**Kick-off: four-rotor cargo drone, 50 kg class**

Mountain huts, line crews and construction contractors ask us for a drone that carries a heavy load over ground that vehicles can't cross. They fly closed routes, away from people. We expect to sell 100 a year.

What it must do:
- Carry 50 kg in a closed, rainproof bay. A box of 450 x 450 x 300 mm must load from the side while it stands on the ground.
- Hover for 15 minutes with that load, and land with a fifth of the charge left.
- Weigh 68 kg ready to fly, without cargo.
- Give full thrust of at least 1.5 times its take-off weight, for gusts.
- Work from a 4 x 4 m pad.
- Travel in one piece in a space of 2.2 x 1.0 x 1.0 m. Two people make it ready in five minutes without tools, and move it over a firm yard.
- Take a loaded touchdown at 1 m/s without lasting damage.
- Work in rain and sun, from -10 to +40 °C.
- Let the crew cut drive power at the aircraft and from the ground station.

Customers already own 52 V lithium packs (51.8 V, 70 Ah, 350 A continuous), 288 x 152 x 152 mm and 13.6 kg each. Each has its power connector in the base and a folding handle on top. Use these, and let them be changed by hand. A fault in one battery must still allow a controlled landing.

Build cost should stay under €25,000 without batteries, and tooling for the whole aircraft under €40,000. We are a metalworking shop that also forms plastics. We have no laminating room and won't build one for this job. Final assembly is by two fitters, with hand tools and simple jigs.

**Design reasoning**

## What 50 kg does to the rest

The 68 kg allowance and the cargo make 118 kg. Without laminates I estimate 81 kg empty, harness included, so I size everything for 131 kg, or 1285 N. Each rotor then hovers at 321 N. Full thrust is set at 578 N a rotor.

The hard cases are:
- full thrust on an arm;
- two diagonal rotors at full thrust with the others near idle, which twists the frame by (578 - 40) N x 0.802 m = 430 N m;
- a loaded touchdown at 1 m/s.

## Rotor size and battery count

Ideal hover power is T^1.5 / √(2ρA). For 321 N on a 1.55 m rotor that is 2.7 kW, or about 3.6 kW at the shaft with a figure of merit of 0.75. At 85 % drive efficiency, four rotors draw 16.8 kW.

| Option | Hover on 80 % of charge | Result |
|---|---|---|
| 1.0 m rotors, two packs | 13 min | too short |
| 1.55 m rotors, one pack | 12 min | too short, and one fault drops it |
| 1.55 m rotors, two packs | 21 min | chosen |

The turning discs cover 3.21 x 3.15 m, which leaves about 0.4 m round them on the pad.

## Arms that fold along the body

An X layout with the same rotor positions and hinges 240 mm from the centre needs arms of 914 mm. Full thrust bends those hinges with 528 N m. In an H layout the rotor stands 562 mm from its hinge: 325 N m. The H also leaves the flanks free for the folded arms.

A side latch 50 mm from the pivot would have to hold 6.5 kN, and 0.1 mm of play there would show as 1.1 mm at the rotor. Instead, a threaded sleeve covers both hinge halves and draws their end faces together. As a tube of 57 over 52 mm it could carry the whole moment at 59 MPa. Ten turns free it, and a spring catch guards it.

The arm is 45 x 2 mm tube. Just outside its bonded joint it sees 578 N x 450 mm = 260 N m, or 100 MPa in the bored wall. A 45 x 3 mm spar joins left and right arms, so their moments cancel in it at about 105 MPa. With equal thrust, the frame takes only the lift.

## Rotor drive

| | Needed | Available |
|---|---|---|
| Hover torque | about 19 N m | 22 N m rated |
| Full-thrust torque | about 33 N m | 43 N m peak |
| Controller current in hover | 81 A | 150 A |
| Motor current at full thrust | 33 / 0.159 N m/A = 207 A | 300 A peak |
| Bearings | 578 N thrust | two 6004, the upper under a solid lip |

An outrunner of 60 rpm/V drives each rotor directly, without a reducer. A 0.303 kg blade at about 0.3 m radius and 250 rad/s pulls with 5.7 kN. That calls for continuous carbon fibre, so we buy the blades. They fold on 18 mm steel bushes held at both ends.

## One frame for lift, cargo and legs

The frame is a sheet trough, 210 mm wide and closed by decks into a box. If all weight hung at the cargo posts, lift would bend it with 1156 N x 0.515 m = 595 N m. That puts 3.9 kN into the floor, or 24 MPa beside a 100 mm window.

Cargo stands on a welded cradle, which hangs from two bows. Posts lead from the bows to the trough, so the plastic pod keeps rain out, and its floor only passes the load to the cradle's rails. Its doorway passes 539 x 344 mm.

## Landing

I estimate the legs at 180 N/mm and the hollow rubber soles at 140, or 79 N/mm together. At 1 m/s each foot absorbs 16 J. With two thirds of the lift still on, it peaks at 1.72 kN.

The lever from foot to clamp is 284 mm. The 50 x 30 x 2 mm leg tube, with its rounded edges, then sees 488 N m / 2940 mm³ = 166 MPa, well under the 240 MPa or so at which 6061-T6 yields. The soles give 12 mm, and the lowest metal stands 21 mm up. The cargo feels (4 x 1.72 + 0.86) kN / 131 kg, about 6 g.

The cradle isn't strong enough for that yet. Two 20 x 20 x 1.2 mm rails share 2.95 kN under the box. Spread over 450 mm of a 605 mm span, it bends each with up to 0.737 kN x 190 mm = 140 N m, or 140 N m / 513 mm³ = 273 MPa, which is over yield. Stiff ends would ease the middle but load the welds, where the metal is softer. The rails need a stronger section, worked out with its welds.

Two wheels ahead of the front legs touch down when the tail is lifted by its arms.

## Materials and processes at 100 a year

Laminated shells and tubes would be lighter, but we can't make them, and an injection mould for a 1.9 m shell would exceed the tooling budget. Cost therefore decides for formed ASA and stock aluminium tube.

| Pieces | Material | Process | What it asks of the shape |
|---|---|---|---|
| Canopy, hull, pod, door | ASA | thermoforming | sloped sides, round corners |
| Trough, decks, bulkheads | 5052 | laser and bend | one thickness, 1.5 mm |
| Spars, arm tubes | 6061 tube | sawn, bored | bonded spigots |
| Hinge halves, sleeves | 7075 | turning, milling | round outsides |
| Stator carriers, bells | 6061 | turning, milling | concentric seats |
| Propeller hubs, caps | 7075 | milling; laser and milling | flat faces |
| Legs, skids, bows | 6061 tube | bending | generous radii |
| Leg brackets, skid clamps | 6061 | extrusion | constant section |
| Motor covers, arm rests | PA6-GF30 | injection moulding | draft, thin walls |
| Cradle | 6061 | weldment | square tubes |
| Feet | EPDM | rubber moulding | hollow, tapered |

Blades, motor electrics, controllers, bearings, contactors, avionics, wheels and fasteners are bought.

## Power and leads through a moving hinge

The packs work in parallel, each through its own 300 A contactor, which carries 162 A in hover. With one pack lost, the other must give 324 A, a slight overload for its contactor.

Two 16 mm² leads and a signal cable run inside each arm. The power leads pass 25 mm from the hinge pin, so folding takes 25 x π/2, about 40 mm. Waves in the tube hold that slack.

## Building and servicing it

The trough gets its brackets, bulkheads and trays first, then busbars and contactors, end decks, spars and arms. The leads are drawn through before their lugs are crimped. The avionics deck, hull, legs, pod, canopy and propellers follow. Whether two fitters manage this with hand tools and simple jigs has to be shown by a trial build.

Packs lift out through open wells in the canopy. With the canopy off, the avionics deck unscrews and gives access to the busbars and contactors, which have covers of their own.

## Check against the brief

| Target | Verdict |
|---|---|
| 50 kg; side-loaded box | box: met, its 450 x 300 mm end passes the 539 x 344 mm doorway, and it fits between the bows, which leave 600 mm; 50 kg: sized for, to be tested |
| Rainproof bay | to be tested; the door's top edge lies well above its upper latch |
| 15 min hover | 21 min calculated; to be tested |
| 68 kg empty | missed: about 81 kg estimated; bought laminates might take 40 % off some 18 kg of shells and tubes, or 7 kg of the 13 kg excess, so would the buyer accept a heavier aircraft? |
| Thrust 1.5 times weight | 2312 / 1285 = 1.8 calculated; to be tested |
| 4 x 4 m pad | met: 3.21 x 3.15 m |
| Packed 2.2 x 1.0 x 1.0 m | met: 1.97 x 0.85 x 0.85 m |
| Five minutes, two people | to be tested |
| Moved by two people | about 390 N to lift at the tail when empty; to be tested |
| Touchdown at 1 m/s | legs: 166 MPa calculated for a level landing; to be tested; cradle: up to 273 MPa in its rails, which must be strengthened first |
| -10 to +40 °C | play calculated: at -10 °C the shells shrink 1.8 mm at the arms; fitted at 20 °C and heated to perhaps 70 °C by the sun, they grow 1.8 x 50 / 30 = 3.0 mm there. Notches of 48 mm would leave only 1.5 mm and press on the arms, so they are 53 mm, for (53 - 45) / 2 = 4.0 mm of play. At its end posts the canopy grows 3.0 x 888 / 830 = 3.2 mm, and its holes allow 3.6 mm. The hull's shaded underside has play up to about 50 °C at the camera and legs; rain and strong sun to be tested |
| Power cut | from the ground: provided, to be tested; at the aircraft: by the button only with the rotors stopped, and by a hand-held radio stop from outside the turning discs, to be tested |
| Customers' packs, changed by hand | they pass the wells with 1.5 mm of play at each end; lifting 13.6 kg out to be tested |
| Landing on one pack | 324 A is within the pack's 350 A, but over the 300 A that its contactor and connector carry continuously; on a low pack, at perhaps 3.3 V a cell, it becomes 16.8 kW / (14 x 3.3 V) = 364 A, over all three. The contactor stands 900 A for 30 s, which heats it like 364 A for 900² x 30 / 364² = 183 s, enough for a short landing; the makers of pack and connector must confirm as long, and a landing on one low pack is to be tested |
| €25,000 and €40,000 | not costed; parts, labour and tooling have to be priced before release |

Some weak spots remain. The discs nearly meet above the body, so nobody can safely reach the stop button while they turn. The crew therefore carry a hand-held radio stop, which opens both contactors from outside the discs through the radio's switched output. If the link is lost before take-off, the flight controller opens them. In flight they stay closed, and the aircraft flies its route back, lands and stops its rotors by itself.

Losing one rotor loses the aircraft, so the ground to keep clear of people has to be worked out. A short could burn an arm lead: each plus lead needs a fuse at the busbar, and this need is missed. At full thrust the fuse must carry 33 N m x 250 rad/s / (0.85 x 51.8 V) = 187 A, or 210 A on low packs, and it must break the short-circuit current of both packs. That current, and room for the fuses between busbars and contactors, have to be worked out.

Folded blades are held only by friction. For the road, four loose foam blocks go with the aircraft; each is strapped on an arm and grips the two blades above it.

The model that follows leaves out the loose foam blocks, and doesn't have the fuses or the stronger rails yet. Next:

1. Settle how long packs and connectors stand 364 A, choose the arm leads' fuses and draw them in, and strengthen the cradle's rails. Release waits for all three.
2. Get the buyer's answer on weight, and price parts, labour and tooling. Release waits for these too.
3. Settle the clear ground before the first flight; it doesn't delay release.

design.py (build123d, millimetres) builds the pieces and their assembly, and ends with product, the parts list, where each made piece names the folder of its shop programs. Its other words: bodies: what moves as one, the first standing still; joins: how the copies of a body hold; joints: a tree, each at 0 in the pose drawn; stops: copies that meet at the end of a range; cables: drawn only; order: each copy with the way it comes from, and how far; show: about six seconds of the product at work; limbs: a latch, tab or flap that bends as part of its piece; carries: the load of its use; yearly: how many are made in a year; spec: the ratings, loads, sizes and flows of such a product; drives: what moves each axis; tools: tool points with their payload; balances: it walks, flies, swims or balances. Part 1 of 4:

FILE: design.py
"""Industrial transport quadcopter: H layout, four folding arms, slung cargo pod, 50 kg payload. The nose is at +X."""

import math
from functools import cache

from build123d import *


UP = (Align.CENTER, Align.CENTER, Align.MIN)
DOWN = (Align.CENTER, Align.CENTER, Align.MAX)
CUT = Mode.SUBTRACT
BOTH = (1, -1)
CORNERS = [(1, 1), (1, -1), (-1, 1), (-1, -1)]
PITCH = {3: 0.5, 4: 0.7, 5: 0.8, 6: 1, 8: 1.25, 10: 1.5, 16: 1.5}

# Axes
ROTOR_X, ROTOR_Y, ARM_Z = 830, 802, 716
HINGE_Y, PIN_OFFSET, FOLD = 240, 17.5, 90
PROP_ANGLE = 1.3

# Fuselage: half outlines by height, each corner as x, y and the length over which it is rounded
KEEL_Z, CHIN_Z, RIM_Z, CHINE_Z, BEVEL_Z, TOP_Z = 490, 622, 722, 748, 759, 766
NOSE = {
    KEEL_Z: [(560, 157, 25), (712, 174, 18), (780, 150, 25), (835, 95, 12), (856, 0, 76)],
    CHIN_Z: [(565, 164, 25), (727, 209, 18), (835, 188, 40), (915, 136, 12), (958, 0, 120)],
    RIM_Z: [(565, 169, 25), (727, 214, 18), (837, 193, 40), (920, 141, 12), (964, 0, 120)],  # the canopy laps over it
    ARM_Z: [(565, 172, 25), (727, 218, 18), (839, 197, 40), (924, 144, 12), (969, 0, 120)],
    CHINE_Z: [(570, 168, 25), (725, 210, 18), (833, 189, 40), (913, 138, 12), (957, 0, 120)],
    BEVEL_Z: [(572, 146, 25), (726, 188, 18), (826, 169, 36), (897, 124, 12), (937, 0, 108)],
    TOP_Z: [(575, 100, 25), (726, 135, 18), (812, 122, 30), (878, 90, 12), (916, 0, 76)],
}
TAIL = {
    **NOSE,
    KEEL_Z: [(560, 157, 25), (700, 172, 18), (752, 146, 25), (790, 95, 12), (808, 0, 76)],
    CHIN_Z: [(565, 164, 25), (714, 199, 18), (802, 176, 32), (868, 124, 12), (902, 0, 100)],
}
CANOPY_T, HULL_T = 1.5, 1.6
WELL_X, WELL_L, WELL_W = 645, 296, 158
NOTCH_D, GROOVE_W, DRAIN_X = 53, 86, (540, 720)
POST_X, WELL_POST_X, SWITCH_X, SWITCH_D, SWITCH_POST_Y = 888, 476, 468, 22, 25
POST_D, POST_HEAD_D, POST_SPIGOT_D = 10, 18, 8
BEZEL, BEZEL_X = (46, 70, 2), -5
AERIAL_X, AERIAL_Z, CAMERA_X, CAMERA_THREAD = 445, 696, 770, 16

# Frame: a hat-section trough closed by two riveted end decks and a screwed avionics deck
# Full yaw twists it with 430 N m, which takes the sheet to 130 MPa, a rivet to 1 kN and a deck screw to 1.4 kN.
SHEET, BEND_R = 1.5, 2
FLOOR_Z, DECK_Z = 534, 689
TROUGH_Y, FLANGE_Y, FLOOR_X, FLANGE_X, SLANT = 105, 130, 790, 875, (542, 678)
FLANGE_HOLE_Y = 119
DECK_X, END_DECK_X = 440, 443
DECK_SCREW_X, DECK_RIVET_X = (60, 240, 390, 428), (456, 490, 560, 680, 770)
WALL_WINDOWS = [(75, 612, 100), (210, 612, 100), (375, 620, 90), (560, 634, 68), (648, 634, 68), (736, 634, 68)]
FLOOR_WINDOWS = [(112, 0, 100), (255, 0, 100), (380, 0, 90), (535, 0, 110), (680, 0, 110)]
COIL_WAY, PACK_WAY, CAMERA_WAY, SUPPLY_WAY = (150, 76), (150, -76), (255, 17), (-245, 22)  # the deck has no opening but these, in grommets
WAIST_X, BULKHEAD_X, BULKHEAD_Z, BULKHEAD_LIP, BULKHEAD_RIVET = 462, 798, (540, 683), 21, 11
BULKHEAD_RIVET_Z, BULKHEAD_WINDOWS, LIP_PLAY = (560, 612, 666), [(52, 640, 56), (-52, 640, 56)], 0.2  # play: between a bent lip and the trough's wall
SPLICE_LIP, SPLICE_SCREW, SPLICE_SCREW_Y, SPLICE_RIVET_Y = 42, 32, (85, 0, -85), (85, 30, -30, -85)
SMALL_GROMMET, LARGE_GROMMET = (16, 12, 21), (20, 15, 25)  # hole, bore, flange
ARM_LEAD_Y, MAIN_LEAD_Y, LOW_WAY_Z, MAIN_WAY_Z, AUX_WAY_Z = (72, 44), 16, 562, 569, 600
BRACKET_Y, BRACKET_L, BRACKET_TOE, BRACKET_FOOT, BRACKET_T, BRACKET_H, BRACKET_SCREW = 88, 76, 8.5, 8, 6, 21, (27, 14.5)
LEG_BRACKET_L, LEG_BRACKET_H, LEG_BRACKET_T, LEG_BRACKET_FOOT_L, LEG_RIVET_X, LEG_RIVET_Z = 190, 41.5, 4, 84, (85, 62), (12, 33)
NUT_BAR = (72, 22, 8)
TRAY_Z, TRAY_L, TRAY_LIP, TRAY_RIVET_X, TRAY_RIVET_Z = 581, 250, 21, (-114, -43, 43, 114), 592
TRAY_WINDOWS = [(0, 0, 100, 124), (98, 0, 34, 124)]
SOCKET_X, SOCKET_L, SOCKET_W, SOCKET_SCREW_Y = -100, 24, 60, 42
CLEAT_X, CLEAT, CLEAT_Z, CLEAT_BORE, CLEAT_LIP = 890, (7.5, 46, 15), 676.5, 7.4, 21  # cleat: thickness, length, height
CLEAT_Y, CLEAT_FACE = sum(ARM_LEAD_Y) / 2, CLEAT_X - CLEAT[0]
RIVET_HOLE = 4.1
CLINCH = {3: (4.2, 6.3, 1.5), 5: (6.4, 8.7, 2), 6: (8.7, 11, 4)}  # thread: shank, body, height
REST_X, REST_SCREW, FLANK_SCREW_Z, CANOPY_SCREW_Z = 481, 12, 704, 732
REST_W, REST_Z, REST_TOP, REST_T, SHELF_W, SHELF_END = 50, 678, 744, 3, 36, 282.5
KEEPER, KEEPER_PIVOT, KEEPER_HOLE = (33, 13, 8), (-7, 684), 5.3  # reach, width, thickness; x, z
KEEPER_WAVE = (10, 6, 0.2, 0.7)  # outside, bore, thickness, and height as pressed from 1.2
RIB_X, RIB_RIVET_Z, RIB_WEB, RIB_W = (REST_X, 0, -REST_X), (600, 666), -26, 48
RIB_RIVET_X = (13, -13)

# Batteries and electrics
BATTERY, STRAP_X, STRAP_W, STRAP_T = (288, 152, 152), 70, 25, 1.2
WELL_GAP, GUIDE_T, GUIDE_L = 4, 2.5, 48  # round the pack in the end deck; the trim that narrows it at each end
COLLAR_T, COLLAR_H, COLLAR_INSIDE = 8, 40, (297, 159)
BAR_Y, BAR_T, BAR_L, BAR_W, LUG_X, LUG_PITCH, INSULATOR_X, INSULATOR_H = 48, 3, 104, 62, 40, 20, 14, 20
CONTACTOR_X, CONTACTOR_Y, CONTACTOR_L, CONTACTOR_W, CONTACTOR_H, CONTACTOR_EAR, CONTACTOR_STUD = 200, 76, 62, 43, 74.5, 38, 13.5
GUARD, GUARD_SCREW, GUARD_H = (156, 200, 1), (68, 93), 45
FUSE_AT, FUSE = (26, 90), (42, 12, 12)
TERMINAL_WASHER_T, CLIP_X, SIGNAL_Y = 1.5, (330, 640), 98
DAMPER, DAMPER_H, PLATFORM = (38, 36), 12, (92, 88)
HUB_X, BOARD, BOARD_HOLE, STANDOFF_H = 150, (140, 110, 1.6), (65, 50), 8
PLUGS = {  # on the hub board
    "controller nose left": (50, 47), "controller nose right": (50, -47), "controller tail left": (-50, 47), "controller tail right": (-50, -47),
    "contactor nose": (0, 47), "contactor tail": (-24, 47), "bars": (22, 47), "receiver nose": (31, -47), "receiver tail": (-31, -47),
    "pack nose": (9, -47), "pack tail": (-9, -47), "supply nose": (-49, 32), "supply tail": (-49, -32),
    "signals": (-63, 19), "switching": (-63, -20), "stop": (63, 22), "radio": (63, -17)}
PMU_X, PMU_Y, RADIO_X, GNSS_X, MODULE_EAR, SOCKET_OUT = -150, 44, 320, 392, 36, 6

# Arms
TUBE_D, TUBE_WALL, SPAR_WALL, SPAR_Y, SPAR_SCREW_Y = 45, 2, 3, 170, 150
TUBE_SKIM, BOND_LINE = 0.15, 0.1  # bored from the wall at each bonded end, and left for the adhesive, on the radius
SPAR_SLOT = (57, 78, 22)  # middle, length, height
JOINT_D, NECK_D, LOCK_THREAD, LOCK_PITCH = 52, 48, 55, 1.5
THREAD_FROM, THREAD_TO, THREAD_RELIEF, ROOT_SPIGOT, ROOT_BORE = -32, -18, 4, 65, 32
LEAD_BORE, LEAD_OFFSET, LEAD_STEP, LINER_BORE, LINER_L = 24, -3, 20, 21, 19.5  # the leads' way lies away from the pin
LUG_R, TONGUE, HINGE_NOTCH, BUTT_Y, PIN_D, PIN_L = 8, 14, 9, 3, 8, 28
DOWEL_D, DOWEL_FIT = 4, 0.03  # a dowel's hole is reamed so much under its size
COLLAR_L, KNUCKLE_L, KNUCKLE_SPIGOT, KNUCKLE_BORE, STOP_X = 40, 48, 72, 34, 108
SLEEVE_D, SLEEVE_GRIP_D, SLEEVE_END, SLEEVE_TRAVEL = 57, 62, 60, 43
FLUTES, FLUTE_D, FLUTE_DEPTH = 12, 14, 1.2
CATCH_W, CATCH_T, CATCH_FLAT, CATCH_ANGLE, CATCH_BEND, CATCH_GAP, CATCH_HOLE = 10, 0.8, 7, 4, 4, 0.15, 5.2
CLAMP_W, CLAMP_T, CLAMP_H, CLAMP_SLIT, CLAMP_SCREW, POD_CLAMP_X = 70, 10, ARM_Z - DECK_Z, 3, 28.5, 42
TUBE_END, LEAD_X, LEAD_SLOT = 51, -106, (36, 22)

# Motor pod, from the point where the arm's axis meets the rotor's
PLATE_T, POD_R, POD_BACK, POD_W = 3, 73, -136, 128
COVER_T, COVER_SCREWS = 1.5, [(-68, 53), (-68, -53), (24, 57), (24, -57)]
COVER_ROWS = [(-34, -128, 63, 86, 22), (-53, -114, 60, 40, 14)]  # height, back, front, width, corner
ESC_X, ESC_SCREW_Y = -108, 45
MOTOR_Z = CLAMP_H + PLATE_T
BEARING_D, SHAFT_D, BEARING_W, BEARING_GAP, BELL_BORE = 42, 20, 12, 24, 22  # bearings 6004
WAVE_D, WAVE_BORE, WAVE_T, WAVE_H = 41.6, 35, 0.5, 2  # pressed from 4 high
BEARING_TOP = MOTOR_Z + WAVE_H + 2 * BEARING_W + BEARING_GAP
STATOR_D, STATOR_BORE, STATOR_Z, STATOR_H = 130, 76, 46, 26
CARRIER_D, CARRIER_T, CARRIER_RIM, CARRIER_LIP, LEAD_NOTCH = 140, 8, (56, 4), 37, (-44, 26)  # rim: from this radius, so thick
CARRIER_VENTS, CARRIER_CORES = (56, 22, (0, 68, 112, 248, 292)), (30, 12, 12)
BELL_D, BELL_WALL, BELL_Z, BELL_ROOF, BELL_T, BOSS_D, MAGNET_STEP = 146, 2, 42, 84, 3, 56, 73
BELL_VENTS = (50, 30, 8)  # radius, diameter, count
HUB_Z, HUB_T, CAP_T, HUB_W, SPIGOT_D, SPIGOT_H, HUB_SCREW = 96, 8, 6, 38, 26, 5, (14, 11.5)
PIVOT_R, BLADE_ROOT_R, BLADE_ROOT_T, WASHER_T, BUSH_D, BLADE_FOLD = 42, 20, 20, 1, 18, 95.7
BUSH_BORE, HUB_SEAT, CAP_SEAT, SHIM_T, WASHER_D = 12, 4.5, 4, 0.5, 36
DISC_D, DISC_BORE, DISC_T, DISC_FREE, DISC_H = 35.5, 18.3, 0.9, 2.05, 1.4  # pressed to this height it gives 770 N, and the blade drags with 3 N m
BLADE_Z = HUB_Z + HUB_T + WASHER_T + BLADE_ROOT_T / 2
CAP_Z = BLADE_Z + BLADE_ROOT_T / 2 + WASHER_T + SHIM_T + DISC_H
BLADE = [  # radius, chord, thickness, pitch angle: 310 N at 1780 rpm and 18 N m, 578 N at 2390 rpm and 33 N m
    (62, 38, 19.2, 0), (80, 39, 17.4, 0), (100, 47, 15, 6), (125, 61, 13.2, 13), (160, 77, 11.8, 18), (210, 86, 10.4, 19), (280, 83, 9, 17),
    (360, 75, 7.6, 14.5), (450, 64, 6.5, 12.5), (540, 54, 5.5, 11.5), (630, 44, 4.5, 10.5), (700, 35, 3.7, 9.5), (745, 27, 3.1, 9), (775, 18, 2.6, 9)]
BLADE_EDGE, BLADE_CAMBER = 1.3, 0.42  # camber as a share of the thickness

# Landing gear, for 131 kg. At each foot the arch gives 180 N/mm, and the sole 140 N/mm over 21 mm. The autopilot lands at 0.5 m/s.
# A touchdown at 1 m/s takes the arches to 165 MPa with two thirds of the lift on, and to 190 with none; they yield from 1.5 m/s.
LEG_X, LEG_Y, KNEE_Z, ARCH_Y, ARCH_Z, ARCH_R = 630, 388, 190, 332, 510, 90
LEG_W, LEG_T, LEG_WALL, LEG_BOLT, SOLE, SOLE_WALL = 50, 30, 2, (31, 94), 28, 7
LEG_CLAMP_W, LEG_CLAMP_L, LEG_CLAMP_T, LEG_CLAMP_GAP, LEG_CLAMP_SEAT = 74, 20, 6, 0.4, (LEG_W + 0.2, LEG_T, 2)
CRUSH_D, CRUSH_HOLE, LEG_SLEEVE_D, SKID_SPACER_L = 10, 10.2, 12, 30  # sleeves that keep screws from crushing a box tube
SKID_D, SKID_WALL, SKID_Z, LOOP_X, LOOP_R, LOOP_END, TIP_X = 16, 1.5, 32, 757, 53, 570, -785
SKID_Y, LOOP_Z = LEG_Y + LEG_T / 2 + SKID_D / 2, SKID_Z + 2 * LOOP_R
SADDLE_W, SADDLE_H, SADDLE_SCREW, SADDLE_RISE, SADDLE_GRIP, SADDLE_OUT, SADDLE_GAP = 36, 22, 11, 18, 6, 12, 0.4
WHEEL_X, WHEEL_Z, WHEEL_D, WHEEL_W, WHEEL_HUB, AXLE_D = 780, 80, 125, 32, 40, 12  # lifted by its tail arms, it rolls on them from 8 degrees of tilt
WHEEL_BAR_X, WHEEL_BAR_T, AXLE_THREAD, AXLE_COLLAR, WHEEL_PLAY = 730, 8, 21, (19, 5), 1

# Cargo pod: height, half length, half width. Tub and lid are bonded at their flanges.
TUB, TUB_T = [(85, 560, 258), (310, 686, 270)], 1.7
LID, LID_T = [TUB[-1], (420, 680, 266), (476, 630, 200)], 1.4
POD_FLOOR_Z, SEAM_Z, POD_CORNER, POD_EDGE, POD_FLANGE, POD_BLEND = TUB[0][0], TUB[-1][0], 40, 16, 15, 7
POD_DRAIN, POD_BOND = (500, 200, 4), 0.2
BOX, RAIL, BOX_WALL = 25, 20, 1.2
BEAM_WALL = 2
CRADLE_X, CRADLE_Y, CRADLE_TOP, RAIL_Y, SILL_Y, STUB_END = 315, 302.5, 336, 130, 280, 540
CRADLE_Z, POST_BACK, POST_FACE = POD_FLOOR_Z - BOX / 2, CRADLE_Y - BOX / 2, CRADLE_Y + BOX / 2
CRADLE_LUG, CRADLE_LUG_Z, CRADLE_SCREW_Z, CRADLE_SLOT = (20, 56, 3), 316, 362, (10.6, 6.6)
EYE_Y, EYE_PITCH, EYE_T = 200, 44, 1.5
BOW, BOW_WALL, BOW_Y, BOW_R, BOW_END, HANGER_Y = 30, 2, 247.5, 90, 336, BRACKET_Y
HANGER_D, HANGER_SEAT_D, HANGER_NOSE_D, CRADLE_SPACER_D = 20, 26, 14, 18
BOW_Z = LID[-1][0] - LID_T - 0.1 - BOW / 2  # a bond line under the roof
# The door closes a coaming in the left flank, and passes 540 x 340
COAMING_X, COAMING_Y, COAMING_TOP, COAMING_SLOPE, COAMING_BLEND = 283, 310, 440, 0.035, 12
DOOR_X, DOOR_Z, DOOR_Y, DOOR_T, DOOR_PAN, DOOR_OPEN = (-326, 336), (66, 459), POST_FACE + 3, 1.6, (520, 325, 30), 164
DOOR_FITTING_Z, HINGE_L, HINGE_LEAF, HINGE_T, HINGE_R, HINGE_HOLE = (120, 295), 50, 25, 1.5, 3, (16, 15)
CUP_D, LATCH_SOCKET_D, LATCH_SOCKET_L = 11, 14, 10

FLOOR_TOP, DECK_UNDER, FLANGE_UNDER = FLOOR_Z + SHEET, DECK_Z - SHEET, DECK_Z - 2 * SHEET
WALL_Y = TROUGH_Y - SHEET
BAR_Z = FLOOR_TOP + INSULATOR_H
REST_Y = HINGE_Y + PIN_OFFSET - TUBE_D / 2
SHELF_Z = ARM_Z - TUBE_D / 2 - 0.3
LEG_SEAT_Z = ARCH_Z + LEG_T / 2 + LEG_CLAMP_T


def at(point, z_dir=(0, 0, 1), x_dir=None):
    """The place of a piece whose Z axis points along z_dir."""
    return Location(Plane(point, x_dir=x_dir, z_dir=z_dir))


def mirrored(points):
    """The points, and their images on the other side of x = 0."""
    return [(s * p[0], *p[1:]) for p in points for s in (BOTH if p[0] else (1,))]


def polar(r, angle):
    return r * math.cos(math.radians(angle)), r * math.sin(math.radians(angle))


def four(x, y):
    return [(sx * x, sy * y) for sx, sy in CORNERS]


def each(frames, *places):
    return [frame * place for frame in frames for place in places]


def turned(profile, axis=Axis.Z):
    """A round piece from its half section: (radius, z) about Z, or (x, radius) about X."""
    with BuildPart() as piece:
        with BuildSketch(Plane.XZ):
            Polygon(*profile, align=None)
        revolve(axis=axis)
    return piece.part


def channel(width, lip):
    """The section of a channel: its back on y = 0, its lips toward -y."""
    with BuildSketch() as section:
        with Locations((0, -lip)):
            RectangleRounded(width, 2 * lip, BEND_R + SHEET)
            RectangleRounded(width - 2 * SHEET, 2 * (lip - SHEET), BEND_R, mode=CUT)
        with Locations((0, -2 * lip)):
            Rectangle(2 * width, 2 * lip, mode=CUT)
    return section.sketch


def drilled(holes):
    """A sketch of round holes, each (x, y, diameter), and windows, each (x, y, length, width)."""
    with BuildSketch() as sketch:
        for x, y, *size in holes:
            with Locations((x, y)):
                Circle(size[0] / 2) if len(size) == 1 else RectangleRounded(*size, min(min(size) / 4, 14))
    return sketch.sketch


# ---------------------------------------------------------------- Fuselage skin

def plan(z):
    half = lambda rows: rows + [(x, -y, s) for x, y, s in rows[::-1] if y]
    return [(x, y, z, s) for x, y, s in half(NOSE[z])] + [(-x, -y, z, s) for x, y, s in half(TAIL[z])]


def outline(rows, wall, ends, flanks, rise):
    """An outline of the fuselage, or that of its inside, which lies in and up by shares of the wall."""
    corners, arcs = [Vector(x, y, z + rise * wall) for x, y, z, _ in rows], []
    for k, corner in enumerate(corners):
        a, b = (corner - corners[k - 1]).normalized(), (corners[(k + 1) % len(rows)] - corner).normalized()
        mitre = (a + b) / (1 + a.dot(b)) * wall
        corner += Vector(ends * mitre.Y, -flanks * mitre.X)
        arcs.append(Edge.make_tangent_arc(corner - a * rows[k][-1], a, corner + b * rows[k][-1]))
    return Wire([e for k, arc in enumerate(arcs) for e in (arc, Edge.make_line(arc @ 1, arcs[(k + 1) % len(arcs)] @ 0))])


def carried_on(a, b, share):
    return [q + share * (q - p) for p, q in zip(a, b)]


def level(edges, z):
    return [e for e in edges if all(abs((e @ t).Z - z) < 0.01 for t in (0, 0.5, 1))]


@cache
def canopy_body(wall=0):
    """The canopy as a solid, or the room inside it."""
    rows = [(ARM_Z, 1.02, 1.01, 0), (CHINE_Z, 0.76, 0.86, -0.66), (BEVEL_Z, 0.3, 0.3, -0.96), (TOP_Z, 0.1, 0.08, -1)]
    with BuildPart() as body:
        add(Solid.make_loft([outline(plan(z), wall, *shares) for z, *shares in rows], ruled=True))
        fillet(level(body.edges(), CHINE_Z - 0.66 * wall), 15 - wall)
        fillet(level(body.edges(), BEVEL_Z - 0.96 * wall), 25 - wall)
        with BuildSketch(Plane.XY.offset(ARM_Z - 10)):
            with Locations((WELL_X, 0), (-WELL_X, 0)):
                RectangleRounded(WELL_L - 1 + 2 * wall, WELL_W - 1 + 2 * wall, 12 + wall)
        extrude(amount=TOP_Z - ARM_Z + 20, taper=-3, mode=CUT)
        fillet([e for w in body.faces().sort_by(Axis.Z)[-1].inner_wires() for e in w.edges()], 9 - wall)
    return body.part


@cache
def hull_body(wall=0, beyond=0):
    """The hull as a solid, with a groove for each leg arch, or the room inside it. beyond carries its sides on past the rim."""
    rim = [carried_on(a, b, beyond) for a, b in zip(plan(CHIN_Z), plan(RIM_Z))]
    rows = [(plan(KEEL_Z), 0.45, 0.9, 1), (plan(CHIN_Z), 1.03, 1, 0.3), (rim, 1.1, 1.02, 0)]
    roof, mouth, keel = LEG_SEAT_Z + 0.5 + wall, GROOVE_W / 2 + wall, KEEL_Z + wall
    with BuildPart() as body:
        add(Solid.make_loft([outline(row, wall, *shares) for row, *shares in rows], ruled=True))
        with BuildSketch(Plane.XZ) as grooves:
            for x in (LEG_X, -LEG_X):
                Polygon((x - mouth - 3, keel - 10), (x + mouth + 3, keel - 10), (x + mouth, roof), (x - mouth, roof), align=None)
            fillet(grooves.vertices().group_by(Axis.Y)[-1], 6 + wall)
        extrude(amount=300, both=True, mode=CUT)
        fillet([e for e in level(body.edges(), keel) if e.length > 200 and abs((e @ 0).X - (e @ 1).X) < 0.01], 18 - wall)
        fillet([e for e in body.edges() if (e @ 0.5).Z < roof + 0.01 and rim_of_keel(e, keel, roof)], 12 - wall)
    return body.part


def rim_of_keel(edge, keel, roof):
    """True for the edges between the hull's underside and its sides."""
    a, b = edge @ 0, edge @ 1
    return max(a.Z, b.Z) < roof + 0.01 and not (abs(a.X - b.X) < 0.01 and abs(a.Y - b.Y) > 200)


def flank(x, z, side, inward=0):
    """A place on the outside of the waist, with Z pointing out of it."""
    low, high = (CHIN_Z, RIM_Z) if z < ARM_Z else (ARM_Z, CHINE_Z)
    slope = (NOSE[high][0][1] - NOSE[low][0][1]) / (high - low)
    return at((x, side * (NOSE[low][0][1] + slope * (z - low)), z), (0, side, -slope), (side, 0, 0)) * Pos(0, 0, -inward)


NOSE_POSTS, TAIL_POSTS = [(POST_X, 0), *[(SWITCH_X, s * SWITCH_POST_Y) for s in BOTH]], [(-POST_X, 0), (-WELL_POST_X, 0)]
NOTCHES = [(at((sx * ROTOR_X, sy * 208, ARM_Z), (0, sy, 0)), NOTCH_D, 45) for sx, sy in CORNERS]
CANOPY_HOLES = [  # place, diameter, depth; the further out, the more play, since ASA grows 2 mm a metre more than the frame in 30 K. Post holes are set in, since the sun warms it by 50 K and frost cools it by 30
    *NOTCHES, (Pos(SWITCH_X, 0, TOP_Z), SWITCH_D + 0.5, 5), *[(Pos(0.9993 * x, y, TOP_Z), POST_SPIGOT_D + 3.5, 5) for x, y in NOSE_POSTS[1:] + TAIL_POSTS[1:]],
    *[(Pos(0.9993 * s * POST_X, 0, TOP_Z), POST_SPIGOT_D + 6, 5) for s in BOTH], *[(flank(0, CANOPY_SCREW_Z, s), 5.5, 5) for s in BOTH]]
HULL_HOLES = [
    *NOTCHES, (at((CAMERA_X, 0, KEEL_Z), (0, 0, -1)), CAMERA_THREAD + 3.5, 5), *[(at((s * x, 0, KEEL_Z), (0, 0, -1)), 6, 5) for x in DRAIN_X for s in BOTH],
    *[(flank(AERIAL_X, AERIAL_Z, s), 8.5, 5) for s in BOTH], *[(flank(0, FLANK_SCREW_Z, s), 5.5, 5) for s in BOTH],
    *[(flank(x + dx, FLANK_SCREW_Z, y), 9, 5) for x, y in four(REST_X, 1) for dx in (REST_SCREW, -REST_SCREW)],
    *[(at((x, y, KEEL_Z), (0, 0, -1)), HANGER_D + 3, 5) for x, y in four(CRADLE_X, HANGER_Y)],
    *[(at((s * LEG_X + x, y, LEG_SEAT_Z), (0, 0, -1)), LEG_SLEEVE_D + 3, 5) for s in BOTH for x, y in four(*LEG_BOLT)]]


def shell(outside, inside, holes):
    with BuildPart() as piece:
        add(outside)
        add(inside, mode=CUT)
        add([place * Solid.make_cylinder(d / 2, depth + 2, Plane.XY.offset(-depth)) for place, d, depth in holes], mode=CUT)
    return piece.part


def make_canopy():
    return shell(canopy_body(), canopy_body(CANOPY_T), CANOPY_HOLES)


def make_hull():
    return shell(hull_body(), hull_body(HULL_T), HULL_HOLES)


def make_stop_bezel():
    with BuildPart() as bezel:
        with BuildSketch():
            with Locations((BEZEL_X, 0)):
                RectangleRounded(*BEZEL[:2], 6)
            Circle(SWITCH_D / 2 + 0.25, mode=CUT)
        extrude(amount=BEZEL[2])
    return bezel.part


def inside_flank(z, wall):
    return Vector(*tuple(flank(0, z, 1, wall).position)[1:])


RIB_FLANGES = [  # outer faces as (y, z), with the web on their left: on the trough, the hull and the canopy
    (Vector(TROUGH_Y, 676), Vector(TROUGH_Y, 590)), (inside_flank(676, HULL_T), inside_flank(714, HULL_T)), (inside_flank(725, CANOPY_T), inside_flank(739, CANOPY_T))]
RIB_BENDS = [[p + (b - a).normalized().rotate(Axis.Z, 90) * (BEND_R + SHEET) for p in (a, b)] for a, b in RIB_FLANGES]
RIB_OUTLINE = [*RIB_BENDS[0], Vector(118, 590), *RIB_BENDS[1], *RIB_BENDS[2], Vector(150, 739), Vector(FLANGE_Y + 5, 682)]
RIB_HOLES = [  # for each flange: x, its (y, z), diameter
    [(x, Vector(TROUGH_Y, z), RIVET_HOLE) for x in RIB_RIVET_X for z in RIB_RIVET_Z],
    [(k * REST_SCREW, inside_flank(FLANK_SCREW_Z, HULL_T), CLINCH[5][0]) for k in (-1, 0, 1)],
    [(0, inside_flank(CANOPY_SCREW_Z, CANOPY_T), CLINCH[5][0])]]


def make_shell_rib():
    """Stands on the trough's wall and carries the hull, the canopy and an arm rest."""
    with BuildSketch() as lip:
        with Locations((RIB_W, -RIB_W)):
            RectangleRounded(2 * RIB_W, 2 * RIB_W, BEND_R + SHEET)
            RectangleRounded(2 * (RIB_W - SHEET), 2 * (RIB_W - SHEET), BEND_R, mode=CUT)
        Rectangle(RIB_W, BEND_R + SHEET, align=(Align.MIN, Align.MAX), mode=Mode.INTERSECT)
    with BuildPart() as rib:
        with BuildSketch(Plane.YZ.offset(RIB_WEB)):
            Polygon(*RIB_OUTLINE, align=None)
        extrude(amount=SHEET)
        for (a, b), holes in zip(RIB_FLANGES, RIB_HOLES):
            run = (b - a).normalized()
            extrude(at((RIB_WEB, a.X, a.Y), (0, run.X, run.Y), (1, 0, 0)) * lip.sketch, amount=(b - a).length, dir=(0, run.X, run.Y))
            for x, p, d in holes:
                with Locations(at((x, p.X, p.Y), (0, run.Y, -run.X))):
                    Cylinder(d / 2, 4 * SHEET, mode=CUT)
    return rib.part


def drafted(y, z, width, length, height, corner, slope):
    """A block with round corners that stands on z about (0, y), and narrows by slope toward its other end."""
    with BuildPart() as block:
        for rise in (0, height):
            with BuildSketch(Plane.XY.offset(z + rise)), Locations((0, y)):
                RectangleRounded(width - 2 * slope * abs(rise), length - 2 * slope * abs(rise), corner)
        loft(ruled=True)
    return block.part


FLANK_SLOPE = (NOSE[RIM_Z][0][1] - NOSE[CHIN_Z][0][1]) / (RIM_Z - CHIN_Z)
REST_BACK, REST_FRONT = inside_flank(REST_Z, 0).X, REST_Y + FLANK_SLOPE * (ARM_Z - REST_Z)
REST_STEP, REST_STEP_Z = 4, ARM_Z - 2  # its back stands clear of the canopy's edge
KEEPER_SEAT = at((KEEPER_PIVOT[0], SHELF_END - FLANK_SLOPE * (KEEPER_PIVOT[1] - REST_Z), KEEPER_PIVOT[1]), (0, 1, FLANK_SLOPE), (1, 0, 0))
REST_HOLES = [
    *[(flank(s * REST_SCREW, FLANK_SCREW_Z, 1, -out), d, depth) for s in BOTH for out, d, depth in ((69, 10.5, 10), (4, 5.5, 6))], (KEEPER_SEAT, 5.2, 5)]


@cache
def rest_body(wall=0):
    """The arm rest as a solid, or the rooms that are cored from below."""
    shelf_back = REST_FRONT - 1 if wall else REST_FRONT - 12
    with BuildPart() as body:
        for back, front, width, top in (
                (REST_BACK + wall, REST_BACK + 30, REST_W, REST_STEP_Z), (REST_BACK + REST_STEP + wall, REST_FRONT - wall, REST_W, REST_TOP),
                (shelf_back, SHELF_END - wall, SHELF_W, SHELF_Z)):
            block = drafted((back + front) / 2, REST_Z, width - 2 * wall, front - back, top - wall - REST_Z, 6 - wall, FLANK_SLOPE)
            add(block if top == REST_STEP_Z else block.fillet(4.5 - wall, block.edges().group_by(Axis.Z)[-1]))
    return body.part


def make_arm_rest():
    """The folded arm swings onto the shelf, and stops at the block."""
    return shell(rest_body(), rest_body(REST_T), REST_HOLES)


def make_arm_keeper():
    """A turn button on the shelf's end. Turned up, it stands behind the folded arm, which pushes along its screw and cannot turn it."""
    reach, width, thickness = KEEPER
    with BuildPart() as keeper:
        with BuildSketch():
            with Locations(((reach - width / 2) / 2, 0)):
                SlotOverall(reach + width / 2, width)
            Circle(KEEPER_HOLE / 2, mode=CUT)
        extrude(amount=thickness)
    return keeper.part


def post(profile, *threads):
    """A pillar from its outline, (radius, z) upward, tapped at foot and top: each a thread and its depth."""
    with BuildPart() as pillar:
        add(turned([(0, 0), *profile, (0, profile[-1][1])]))
        for z, way, (thread, depth) in zip((0, profile[-1][1]), BOTH, threads):
            with Locations(at((0, 0, z), (0, 0, way))):
                Cylinder(thread / 2, depth, align=UP, mode=CUT)
                Cylinder((thread - PITCH[thread]) / 2, depth + 4, align=UP, mode=CUT)
    return pillar.part


def plain_post(d, length, *thread):
    return post([(d / 2 - 0.5, 0), (d / 2, 0.5), (d / 2, length - 0.5), (d / 2 - 0.5, length)], thread, thread)


CAMERA_POST = (24, FLOOR_Z - KEEL_Z - HULL_T, CAMERA_THREAD, 18)
POST_L, POST_THREAD = TOP_Z - DECK_Z, (5, 14)
POST_SEAT = POST_L - CANOPY_T
POST_PROFILE = [
    (POST_D / 2, 0), (POST_D / 2, POST_SEAT - 7), (POST_HEAD_D / 2, POST_SEAT - 2), (POST_HEAD_D / 2, POST_SEAT), (POST_SPIGOT_D / 2, POST_SEAT), (POST_SPIGOT_D / 2, POST_L)]
HANGER_Z = BOW_Z - BOW / 2 + BOW_WALL
HANGER_L, HANGER_THREADS = FLOOR_Z - HANGER_Z, ((6, 18), (8, 20))
HANGER_PROFILE = [
    (HANGER_NOSE_D / 2 - 0.5, 0), (HANGER_NOSE_D / 2, 0.5), (HANGER_NOSE_D / 2, BOW - BOW_WALL), (HANGER_D / 2, BOW - BOW_WALL),
    (HANGER_D / 2, HANGER_L - 20), (HANGER_SEAT_D / 2, HANGER_L - 4), (HANGER_SEAT_D / 2, HANGER_L - 0.5), (HANGER_SEAT_D / 2 - 0.5, HANGER_L)]


def make_canopy_post():
    """Three hold the canopy, and two back the stop button's bezel. The screw seats on the spigot, so that the canopy can slide as it warms."""
    return post(POST_PROFILE, POST_THREAD, POST_THREAD)


def make_camera_post():
    """Joins the camera's stud to a cable gland in the frame's floor."""
    return plain_post(*CAMERA_POST)


def make_hanger_post():
    """Its nose reaches through the bow to the far wall. Fore and aft, the seat stays shut to 1.5 g and the nose bears 3 g."""
    return post(HANGER_PROFILE, *HANGER_THREADS)


# ---------------------------------------------------------------- Frame

LEG_BOLTS = [(s * LEG_X + x, y) for s in BOTH for x, y in four(*LEG_BOLT)]
HANGERS = four(CRADLE_X, HANGER_Y)
INSULATORS = four(INSULATOR_X, BAR_Y)
CONTACTOR_SCREWS = [(s * CONTACTOR_X + t * CONTACTOR_EAR, CONTACTOR_Y) for s, t in CORNERS]
SPAR_SCREWS = [(x + s * CLAMP_SCREW, y) for x, y in four(ROTOR_X, FLANGE_HOLE_Y) for s in BOTH]
DECK_RIVETS = [p for x in DECK_RIVET_X for p in four(x, FLANGE_HOLE_Y)]
DECK_SCREWS = [p for x in DECK_SCREW_X for p in four(x, FLANGE_HOLE_Y)]
SPLICE_RIVETS = mirrored([(WAIST_X - BULKHEAD_RIVET, y) for y in SPLICE_RIVET_Y])
SPLICE_SCREWS = [(e * (WAIST_X - SPLICE_SCREW), y) for e in BOTH for y in SPLICE_SCREW_Y]
BRACKET_X = (CRADLE_X, -CRADLE_X)
LEG_RIVET_AT = mirrored([(x, z) for x in LEG_RIVET_X for z in LEG_RIVET_Z])
LEG_RIVETS = [(s * LEG_X + x, FLOOR_TOP + z) for s in BOTH for x, z in LEG_RIVET_AT]
BRACKET_SCREWS = [(x + s * BRACKET_SCREW[0], FLOOR_TOP + BRACKET_SCREW[1]) for x in BRACKET_X for s in BOTH]
BULKHEAD_RIVETS = mirrored([(x - BULKHEAD_RIVET, z) for x in (WAIST_X, BULKHEAD_X) for z in BULKHEAD_RIVET_Z])
TRAY_RIVETS = mirrored([(WELL_X + x, TRAY_RIVET_Z) for x in TRAY_RIVET_X])
RIB_RIVETS = [(x + dx, z) for x in RIB_X for dx in RIB_RIVET_X for z in RIB_RIVET_Z]
PMU_AT = [(PMU_X, s * PMU_Y) for s in BOTH]
MODULE_SCREWS = [(x, y + s * MODULE_EAR) for x, y in (*PMU_AT, (RADIO_X, 0), (GNSS_X, 0), (-GNSS_X, 0)) for s in BOTH]
STANDOFFS = [(HUB_X + x, y) for x, y in four(*BOARD_HOLE)]

FLOOR_HOLES = [
    *mirrored(FLOOR_WINDOWS), *[(*p, 6.6) for p in LEG_BOLTS + INSULATORS], *[(*p, 8.5) for p in HANGERS], *[(*p, RIVET_HOLE) for p in SPLICE_RIVETS],
    *[(*p, CLINCH[5][0]) for p in CONTACTOR_SCREWS], *[(*p, 3.4) for p in four(*GUARD_SCREW)], (CAMERA_X, 0, CAMERA_THREAD + 0.5)]
WALL_HOLES = [*mirrored(WALL_WINDOWS), *[(*p, RIVET_HOLE) for p in BULKHEAD_RIVETS + TRAY_RIVETS + RIB_RIVETS + LEG_RIVETS], *[(*p, 5.5) for p in BRACKET_SCREWS]]
FLANGE_HOLES = [*[(*p, RIVET_HOLE) for p in DECK_RIVETS], *[(*p, 5.5) for p in SPAR_SCREWS], *[(*p, CLINCH[5][0]) for p in DECK_SCREWS]]
DECK_LARGE_WAYS, DECK_SMALL_WAYS = [COIL_WAY, PACK_WAY], [CAMERA_WAY, *[(SUPPLY_WAY[0], s * SUPPLY_WAY[1]) for s in BOTH]]
DECK_HOLES = [
    *[(*p, LARGE_GROMMET[0]) for p in DECK_LARGE_WAYS], *[(*p, SMALL_GROMMET[0]) for p in DECK_SMALL_WAYS],
    *[(*p, 5.5) for p in DECK_SCREWS + SPLICE_SCREWS], *[(*p, CLINCH[3][0]) for p in MODULE_SCREWS + four(*DAMPER) + STANDOFFS]]
WELL_OPENING = (BATTERY[0] + 2 * WELL_GAP, BATTERY[1] + 2 * WELL_GAP)
END_DECK_HOLES = [
    (WELL_X, 0, *WELL_OPENING), *[(x, y, RIVET_HOLE) for x, y in DECK_RIVETS + SPLICE_RIVETS if x > 0],
    *[(x, y, 5.5) for x, y in (*SPAR_SCREWS, *NOSE_POSTS, (WELL_POST_X, 0)) if x > 0]]
ARM_WAYS, MAIN_WAYS, AUX_WAY = mirrored([(y, LOW_WAY_Z) for y in ARM_LEAD_Y]), mirrored([(MAIN_LEAD_Y, MAIN_WAY_Z)]), (0, AUX_WAY_Z)
BULKHEAD_WEB_HOLES = [*BULKHEAD_WINDOWS, *[(*p, LARGE_GROMMET[0]) for p in ARM_WAYS]]
WAIST_WEB_HOLES = [(*p, LARGE_GROMMET[0]) for p in (*ARM_WAYS, *MAIN_WAYS, AUX_WAY)]  # no window, so that the wells' water stays out of the middle bay
LIP_Y, WAIST_LIP_W, WAIST_FOOT_HOLES = WALL_Y - LIP_PLAY, 2 * WALL_Y - 9, [(y, -BULKHEAD_RIVET, RIVET_HOLE) for y in SPLICE_RIVET_Y]
WAIST_TOP_HOLES = [*WAIST_FOOT_HOLES, *[(y, -SPLICE_SCREW, CLINCH[5][0]) for y in SPLICE_SCREW_Y]]
TRAY_HOLES = [
    *TRAY_WINDOWS, *[(*p, STRAP_W + 3, 4) for p in four(STRAP_X, BATTERY[1] / 2 + 2)],
    (SOCKET_X, 0, SOCKET_L + 4, SOCKET_W + 4), *[(SOCKET_X, s * SOCKET_SCREW_Y, 5.5) for s in BOTH]]


def make_trough():
    """Its flanges and the waist bulkheads' top lips are drilled in one jig when they are riveted together, so that no bend's scatter reaches a deck's holes."""
    with BuildPart() as trough:
        with BuildSketch(Plane.YZ) as hat:
            for side in BOTH:
                Polygon(*[(side * y, z) for y, z in (
                    (0, FLOOR_Z), (TROUGH_Y, FLOOR_Z), (TROUGH_Y, FLANGE_UNDER), (FLANGE_Y, FLANGE_UNDER),
                    (FLANGE_Y, DECK_UNDER), (WALL_Y, DECK_UNDER), (WALL_Y, FLOOR_TOP), (0, FLOOR_TOP))][::side], align=None)
            corner = lambda y, z: hat.vertices().filter_by(lambda v: abs(abs(v.X) - y) < 0.01 and abs(v.Y - z) < 0.01)
            fillet(corner(TROUGH_Y, FLOOR_Z) + corner(WALL_Y, DECK_UNDER), BEND_R + SHEET)
            fillet(corner(WALL_Y, FLOOR_TOP) + corner(TROUGH_Y, FLANGE_UNDER), BEND_R)
        extrude(amount=FLANGE_X, both=True)
        with BuildSketch(Plane.XZ):
            for end in BOTH:
                Polygon(*[(end * x, z) for x, z in ((FLOOR_X, 500), (900, 500), (900, SLANT[1]), (FLANGE_X, SLANT[1]), (FLOOR_X, SLANT[0]))][::end], align=None)
        extrude(amount=2 * FLANGE_Y, both=True, mode=CUT)
        extrude(Plane.XZ * drilled(WALL_HOLES), amount=TROUGH_Y + 1, both=True, mode=CUT)
        extrude(Plane.XY.offset(FLOOR_Z) * drilled(FLOOR_HOLES), amount=SHEET, mode=CUT)
        extrude(Plane.XY.offset(FLANGE_UNDER) * drilled(FLANGE_HOLES), amount=SHEET, mode=CUT)
    return trough.part


def make_deck():
    """Lifts out with the avionics on it, and lays the busbars and contactors open."""
    with BuildPart() as deck:
        with BuildSketch(Plane.XY.offset(DECK_UNDER)):
            RectangleRounded(2 * DECK_X, 2 * FLANGE_Y, 4)
            add(drilled(DECK_HOLES), mode=CUT)
        extrude(amount=SHEET)
    return deck.part


END_DECK_TAB = CLEAT_FACE - BEND_R - SHEET


def make_end_deck():
    """Frames a battery well. Two lips at its end carry the cleats of the arms' leads."""
    with BuildPart() as deck:
        with BuildSketch(Plane.XY.offset(DECK_UNDER)):
            with Locations(((END_DECK_X + FLANGE_X) / 2, 0)):
                RectangleRounded(FLANGE_X - END_DECK_X, 2 * FLANGE_Y, 4)
            with Locations((POST_X - 13, 0)):
                SlotCenterToCenter(26, 26)
            add(drilled(END_DECK_HOLES), mode=CUT)
        extrude(amount=SHEET)
        for s in BOTH:
            with BuildSketch(Plane.XZ.offset(s * CLEAT_Y)):
                with Locations((END_DECK_TAB, DECK_Z)):
                    add(bent_strip(END_DECK_TAB - FLANGE_X, BEND_R, 90, CLEAT_LIP - BEND_R - SHEET, SHEET), rotation=180)
            extrude(amount=CLEAT[1] / 2, both=True)
        extrude(Plane.YZ.offset(CLEAT_FACE) * drilled(mirrored([(CLEAT_Y, CLEAT_Z, CLINCH[5][0])])), amount=-SHEET, mode=CUT)
    return deck.part


def make_lead_cleat():
    """Half of a clamp. Closed, two squeeze an arm's 8 mm leads, and take the pull of folding off their lugs."""
    thickness, length, height = CLEAT
    with BuildPart() as cleat:
        with BuildSketch():
            Rectangle(thickness, length, align=(Align.MIN, Align.CENTER))
            add(drilled([(0, y - CLEAT_Y, CLEAT_BORE) for y in ARM_LEAD_Y]), mode=CUT)
        extrude(amount=height / 2, both=True)
        extrude(Plane.YZ * drilled([(0, 0, 5.5)]), amount=thickness, mode=CUT)
    return cleat.part


def bracket_section(y, height, web):
    """An angle about a screw that stands at y, with its web on the trough's wall and its heel clear of the bend."""
    back = WALL_Y - y
    return [
        (-BRACKET_TOE, 0), (back - 2.5, 0), (back, 2.5), (back, height), (back - web, height),
        (back - web, BRACKET_FOOT + 1), (back - web - 1, BRACKET_FOOT), (-BRACKET_TOE, BRACKET_FOOT)]


BRACKET_BACK, BRACKET_SECTION = WALL_Y - BRACKET_Y, bracket_section(BRACKET_Y, BRACKET_H, BRACKET_T)
LEG_BRACKET_BACK, LEG_BRACKET_SECTION = WALL_Y - LEG_BOLT[1], bracket_section(LEG_BOLT[1], LEG_BRACKET_H, LEG_BRACKET_T)


def make_floor_bracket():
    """An extruded angle that leads the load of a cargo hanger into the trough's wall."""
    with BuildPart() as bracket:
        with BuildSketch(Plane.YZ):
            Polygon(*BRACKET_SECTION, align=None)
        extrude(amount=BRACKET_L / 2, both=True)
        extrude(drilled([(0, 0, 8.5)]), amount=BRACKET_FOOT, mode=CUT)
        extrude(Plane.XZ * drilled([(s * BRACKET_SCREW[0], BRACKET_SCREW[1], 5) for s in BOTH]), amount=-BRACKET_BACK, mode=CUT)
    return bracket.part


def make_leg_bracket():
    """Its long web spreads a leg's drag along the trough's wall: 440 N m and 1.7 kN of lift put 1.0 kN on a rivet, where the wall yields at 1.6."""
    with BuildPart() as bracket:
        with BuildSketch(Plane.YZ):
            Polygon(*LEG_BRACKET_SECTION, align=None)
        extrude(amount=LEG_BRACKET_L / 2, both=True)
        with BuildSketch():
            with Locations(*mirrored([((LEG_BRACKET_L + LEG_BRACKET_FOOT_L) / 2, LEG_BRACKET_BACK - LEG_BRACKET_T - LEG_BRACKET_H / 2)])):
                RectangleRounded(LEG_BRACKET_L, LEG_BRACKET_H, 5)
        extrude(amount=LEG_BRACKET_H, mode=CUT)
        extrude(drilled(mirrored([(LEG_BOLT[0], 0, 6)])), amount=BRACKET_FOOT + 1, mode=CUT)
        extrude(Plane.XZ * drilled([(*p, RIVET_HOLE) for p in LEG_RIVET_AT]), amount=-LEG_BRACKET_BACK, mode=CUT)
    return bracket.part


def make_nut_bar():
    """Takes a spar clamp's screws, and spreads the rotor's lift along the root of the flange."""
    with BuildPart() as bar:
        with BuildSketch():
            RectangleRounded(*NUT_BAR[:2], 3)
            add(drilled([(s * CLAMP_SCREW, 0, 5) for s in BOTH]), mode=CUT)
        extrude(amount=NUT_BAR[2])
    return bar.part


def bulkhead(holes):
    """Its web lies across Y here, on y = 0."""
    with BuildPart() as piece:
        extrude(Plane.XY.offset(BULKHEAD_Z[0]) * channel(2 * LIP_Y, BULKHEAD_LIP), amount=BULKHEAD_Z[1] - BULKHEAD_Z[0])
        extrude(Plane.XZ * drilled(holes), amount=SHEET, mode=CUT)
        with Locations(*[(0, -BULKHEAD_RIVET, z) for z in BULKHEAD_RIVET_Z]):
            Cylinder(RIVET_HOLE / 2, 2 * TROUGH_Y, rotation=(0, 90, 0), mode=CUT)
    return piece.part


def make_bulkhead():
    return bulkhead(BULKHEAD_WEB_HOLES)


def make_waist_bulkhead():
    """Riveted to walls, floor and end deck, it keeps the box square in torsion. Its wide top lip splices the decks."""
    with BuildPart() as piece:
        with BuildSketch(Plane((0, 0, (FLOOR_TOP + DECK_UNDER) / 2), x_dir=(0, 0, -1), z_dir=(1, 0, 0))):
            add(channel(DECK_UNDER - FLOOR_TOP, SPLICE_LIP))
            with Locations((0, -BULKHEAD_LIP)):
                Rectangle(DECK_UNDER - FLOOR_TOP, SPLICE_LIP, align=(Align.MIN, Align.MAX), mode=CUT)
        extrude(amount=WAIST_LIP_W / 2, both=True)
        add(bulkhead(WAIST_WEB_HOLES))
        extrude(Plane.XZ * drilled(WAIST_WEB_HOLES), amount=SHEET, mode=CUT)
        extrude(Plane.XY.offset(FLOOR_TOP) * drilled(WAIST_FOOT_HOLES), amount=SHEET, mode=CUT)
        extrude(Plane.XY.offset(DECK_UNDER) * drilled(WAIST_TOP_HOLES), amount=-SHEET, mode=CUT)
    return piece.part


def make_battery_tray():
    with BuildPart() as tray:
        extrude(Plane.YZ * Pos(0, -SHEET) * Rot(0, 0, 180) * channel(2 * LIP_Y, TRAY_LIP), amount=TRAY_L / 2, both=True)
        extrude(drilled(TRAY_HOLES), amount=-SHEET, mode=CUT)
        with Locations(*[(x, 0, TRAY_RIVET_Z - TRAY_Z) for x in TRAY_RIVET_X]):
            Cylinder(RIVET_HOLE / 2, 2 * TROUGH_Y, rotation=(90, 0, 0), mode=CUT)
    return tray.part


ARM_TERMINALS, MAIN_TERMINALS = mirrored([(LUG_X, 0), (LUG_X, -LUG_PITCH)]), mirrored([(LUG_X, LUG_PITCH)])


def make_busbar():
    with BuildPart() as bar:
        with BuildSketch():
            RectangleRounded(BAR_L, BAR_W, 5)
            with Locations((0, BAR_W / 2), (0, -BAR_W / 2)):
                RectangleRounded(54, 32, 8, mode=CUT)
            add(drilled([*[(*p, CLINCH[6][0]) for p in ARM_TERMINALS + MAIN_TERMINALS], *[(s * INSULATOR_X, 0, 6.6) for s in BOTH]]), mode=CUT)
        extrude(amount=BAR_T)
    return bar.part


def make_busbar_guard():
    """Keeps drips and dropped tools off the bars."""
    with BuildPart() as guard:
        with BuildSketch():
            RectangleRounded(*GUARD[:2], 6)
            add(drilled([(*p, 3.4) for p in four(*GUARD_SCREW)]), mode=CUT)
        extrude(amount=GUARD[2])
    return guard.part


def make_avionics_tray():
    with BuildPart() as tray:
        with BuildSketch():
            RectangleRounded(*PLATFORM, 8)
            add(drilled([(*p, 3.4) for p in four(*DAMPER)]), mode=CUT)
        extrude(amount=SHEET)
    return tray.part


def make_hub_board():
    with BuildPart() as board:
        with BuildSketch():
            Rectangle(*BOARD[:2])
            add(drilled([(*p, 3.2) for p in four(*BOARD_HOLE)]), mode=CUT)
        extrude(amount=BOARD[2])
    return board.part

# ---------------------------------------------------------------- Arms, along X

def socket_bore(end, way, wall, spigot):
    """The half section, (x, radius), of the bore for a bonded spigot: a lead-in, the seat, and a run-out into the drawn bore."""
    r = TUBE_D / 2 - wall + TUBE_SKIM
    return [(end + way * deep, r + out) for deep, out in ((0, 0.4), (0.4, 0), (spigot + 0.5, 0), (spigot + 3.5, -2 * TUBE_SKIM))]


def bored(profile):
    return turned([(profile[0][0], 0), *profile, (profile[-1][0], 0)], Axis.X)


SPAR_BORES = [socket_bore(s * SPAR_Y, -s, SPAR_WALL, ROOT_SPIGOT) for s in BOTH]


def make_spar():
    """Joins the two arms at one end, so that their bending moments cancel. The leads enter from +Y; every hole lies on the neutral axis of lift."""
    with BuildPart() as spar:
        with BuildSketch(Plane.YZ):
            Circle(TUBE_D / 2)
            Circle(TUBE_D / 2 - SPAR_WALL, mode=CUT)
        extrude(amount=SPAR_Y, both=True)
        add([bored(profile) for profile in SPAR_BORES], mode=CUT)
        with BuildSketch(Plane.XZ):
            with Locations(*mirrored([(SPAR_SLOT[0], 0)])):
                SlotOverall(*SPAR_SLOT[1:])
        extrude(amount=-TUBE_D, mode=CUT)
        extrude(Plane.XZ * drilled(mirrored([(SPAR_SCREW_Y, 0, 5.5)])), amount=TUBE_D, both=True, mode=CUT)
        extrude(Plane.XZ * drilled([(FLANGE_HOLE_Y, 0, DOWEL_D + 0.1)]), amount=TUBE_D, mode=CUT)
    return spar.part


def make_tube_clamp():
    """A slit collar; the hole opposite the slit takes a dowel that clocks the tube."""
    with BuildPart() as clamp:
        with BuildSketch(Plane.YZ):
            RectangleRounded(CLAMP_W, 2 * CLAMP_H, 1.5)
            Circle(TUBE_D / 2, mode=CUT)
        extrude(amount=CLAMP_T / 2, both=True)
        chamfer(clamp.edges().filter_by(lambda e: e.length > math.pi * TUBE_D - 1), 0.5)
        with Locations((0, CLAMP_W / 2, 0)):
            Box(CLAMP_T, CLAMP_W, CLAMP_SLIT, mode=CUT)
        extrude(drilled([(0, s * CLAMP_SCREW, 5.5) for s in BOTH]), amount=CLAMP_H, both=True, mode=CUT)
        extrude(Plane.XZ * drilled([(0, 0, DOWEL_D - DOWEL_FIT)]), amount=CLAMP_W, mode=CUT)
    return clamp.part


ROOT_SHOULDER = SPAR_Y - HINGE_Y
ROOT_END, KNUCKLE_END = ROOT_SHOULDER - ROOT_SPIGOT, KNUCKLE_L + KNUCKLE_SPIGOT
ROOT_R, KNUCKLE_R = [TUBE_D / 2 - wall + TUBE_SKIM - BOND_LINE for wall in (SPAR_WALL, TUBE_WALL)]
JOINT_R, NECK_R, THREAD_R = JOINT_D / 2 - 0.02, NECK_D / 2 - 0.05, LOCK_THREAD / 2
ROOT_BACK = [
    (ROOT_END, ROOT_R - 1), (ROOT_END + 1, ROOT_R), (ROOT_SHOULDER, ROOT_R), (ROOT_SHOULDER, TUBE_D / 2), (THREAD_FROM - 1, TUBE_D / 2),
    (THREAD_FROM - 1, THREAD_R - 1), (THREAD_FROM, THREAD_R)]
ROOT_FRONT = [(LUG_R, JOINT_R), (THREAD_TO + 2.5, JOINT_R), (THREAD_TO + 1, THREAD_R)]
KNUCKLE_OUTSIDE = [
    (KNUCKLE_END, KNUCKLE_R - 1), (KNUCKLE_END - 1, KNUCKLE_R), (KNUCKLE_L, KNUCKLE_R), (KNUCKLE_L, NECK_R - 1), (KNUCKLE_L - 1, NECK_R),
    (COLLAR_L, NECK_R), (COLLAR_L, JOINT_R - 0.5), (COLLAR_L - 0.5, JOINT_R), (-LUG_R, JOINT_R)]


def beside_lug(way):
    """What is milled from a hinge half's end in plan, which leaves the round nose about the pin."""
    with BuildSketch() as plan:
        with Locations((way * LUG_R, 0)):
            Rectangle(2 * LUG_R, 2 * JOINT_D)
        with Locations((0, PIN_OFFSET)):
            Circle(LUG_R, mode=CUT)
    return plan.sketch


def make_arm_root():
    """The fixed half of the hinge, with the tongue and the lock thread. The halves butt at x = 0."""
    with BuildPart() as root:
        add(turned([*ROOT_BACK, *ROOT_FRONT[::-1], (LUG_R, 0), (-LEAD_STEP, 0), (-LEAD_STEP, ROOT_BORE / 2), (ROOT_END, ROOT_BORE / 2)], Axis.X))
        extrude(beside_lug(1), amount=JOINT_D, both=True, mode=CUT)
        with BuildSketch(Plane.YZ.offset(-HINGE_NOTCH)):
            with Locations((BUTT_Y + JOINT_D / 2, 0)):
                Rectangle(JOINT_D, 2 * JOINT_D)
            with Locations((PIN_OFFSET, 0)):
                Rectangle(2 * LUG_R, TONGUE, mode=CUT)
        extrude(amount=HINGE_NOTCH + 2 * LUG_R, mode=CUT)
        extrude(Plane.YZ * drilled([(LEAD_OFFSET, 0, LEAD_BORE)]), amount=-LEAD_STEP, mode=CUT)
        extrude(drilled([(0, PIN_OFFSET, PIN_D + 0.03)]), amount=JOINT_D, both=True, mode=CUT)
        extrude(Plane.XZ * drilled([(SPAR_SCREW_Y - HINGE_Y, 0, 5)]), amount=JOINT_D, both=True, mode=CUT)
    return root.part


def make_arm_knuckle():
    """The moving half of the hinge, with the fork and the collar on which the sleeve pulls."""
    with BuildPart() as knuckle:
        add(turned([*KNUCKLE_OUTSIDE, (-LUG_R, 0), (LEAD_STEP, 0), (LEAD_STEP, KNUCKLE_BORE / 2), (KNUCKLE_END, KNUCKLE_BORE / 2)], Axis.X))
        extrude(beside_lug(-1), amount=JOINT_D, both=True, mode=CUT)
        with Locations((0, JOINT_D / 2, 0)):
            Box(2 * HINGE_NOTCH, JOINT_D, TONGUE + 0.1, mode=CUT)
        extrude(Plane.YZ * drilled([(LEAD_OFFSET, 0, LEAD_BORE)]), amount=LEAD_STEP, mode=CUT)
        extrude(drilled([(0, PIN_OFFSET, PIN_D - DOWEL_FIT)]), amount=JOINT_D, both=True, mode=CUT)
        extrude(Plane.XZ * drilled([(STOP_X, 0, 5)]), amount=JOINT_D, both=True, mode=CUT)
    return knuckle.part


LINER_D, LINER_FLARE = LEAD_BORE + 0.08, [(LINER_BORE / 2 + 1.1, 0), (LINER_BORE / 2 + 0.35, 1), (LINER_BORE / 2, 3)]


def make_lead_liner():
    """Pressed into each half of the hinge, so that the leads slide and bend on plastic."""
    flare = [(r, LINER_L - z) for r, z in LINER_FLARE]
    return turned([(LINER_D / 2, 0), (LINER_D / 2, LINER_L), *flare, *LINER_FLARE[::-1]])


SLEEVE_BORE, SLEEVE_RELIEF_R, RELIEF_TO = JOINT_D / 2 + 0.02, THREAD_R + 0.3, THREAD_TO + THREAD_RELIEF
SLEEVE_OUTSIDE = [(SLEEVE_END, NECK_D / 2 + 3), (COLLAR_L + 8, SLEEVE_D / 2), (10, SLEEVE_D / 2), (6, SLEEVE_GRIP_D / 2), (THREAD_FROM, SLEEVE_GRIP_D / 2)]
SLEEVE_INSIDE = [(RELIEF_TO, SLEEVE_BORE), (COLLAR_L, SLEEVE_BORE), (COLLAR_L, NECK_D / 2), (SLEEVE_END, NECK_D / 2)]
FLUTE_CIRCLE = (SLEEVE_GRIP_D + FLUTE_D) / 2 - FLUTE_DEPTH


def make_lock_sleeve():
    """A union nut over both halves of the hinge. It screws onto the root, and its shoulder draws the knuckle against the butt face."""
    with BuildPart() as sleeve:
        add(turned([*SLEEVE_OUTSIDE, (THREAD_FROM, THREAD_R), (THREAD_TO, THREAD_R), (THREAD_TO, SLEEVE_RELIEF_R), (RELIEF_TO, SLEEVE_RELIEF_R), *SLEEVE_INSIDE], Axis.X))
        with BuildSketch(Plane.YZ.offset(THREAD_FROM)), PolarLocations(FLUTE_CIRCLE, FLUTES):
            Circle(FLUTE_D / 2)
        extrude(amount=SLEEVE_END - THREAD_FROM, mode=CUT)
    return sleeve.part


CATCH_REACH = STOP_X - SLEEVE_END - CATCH_GAP
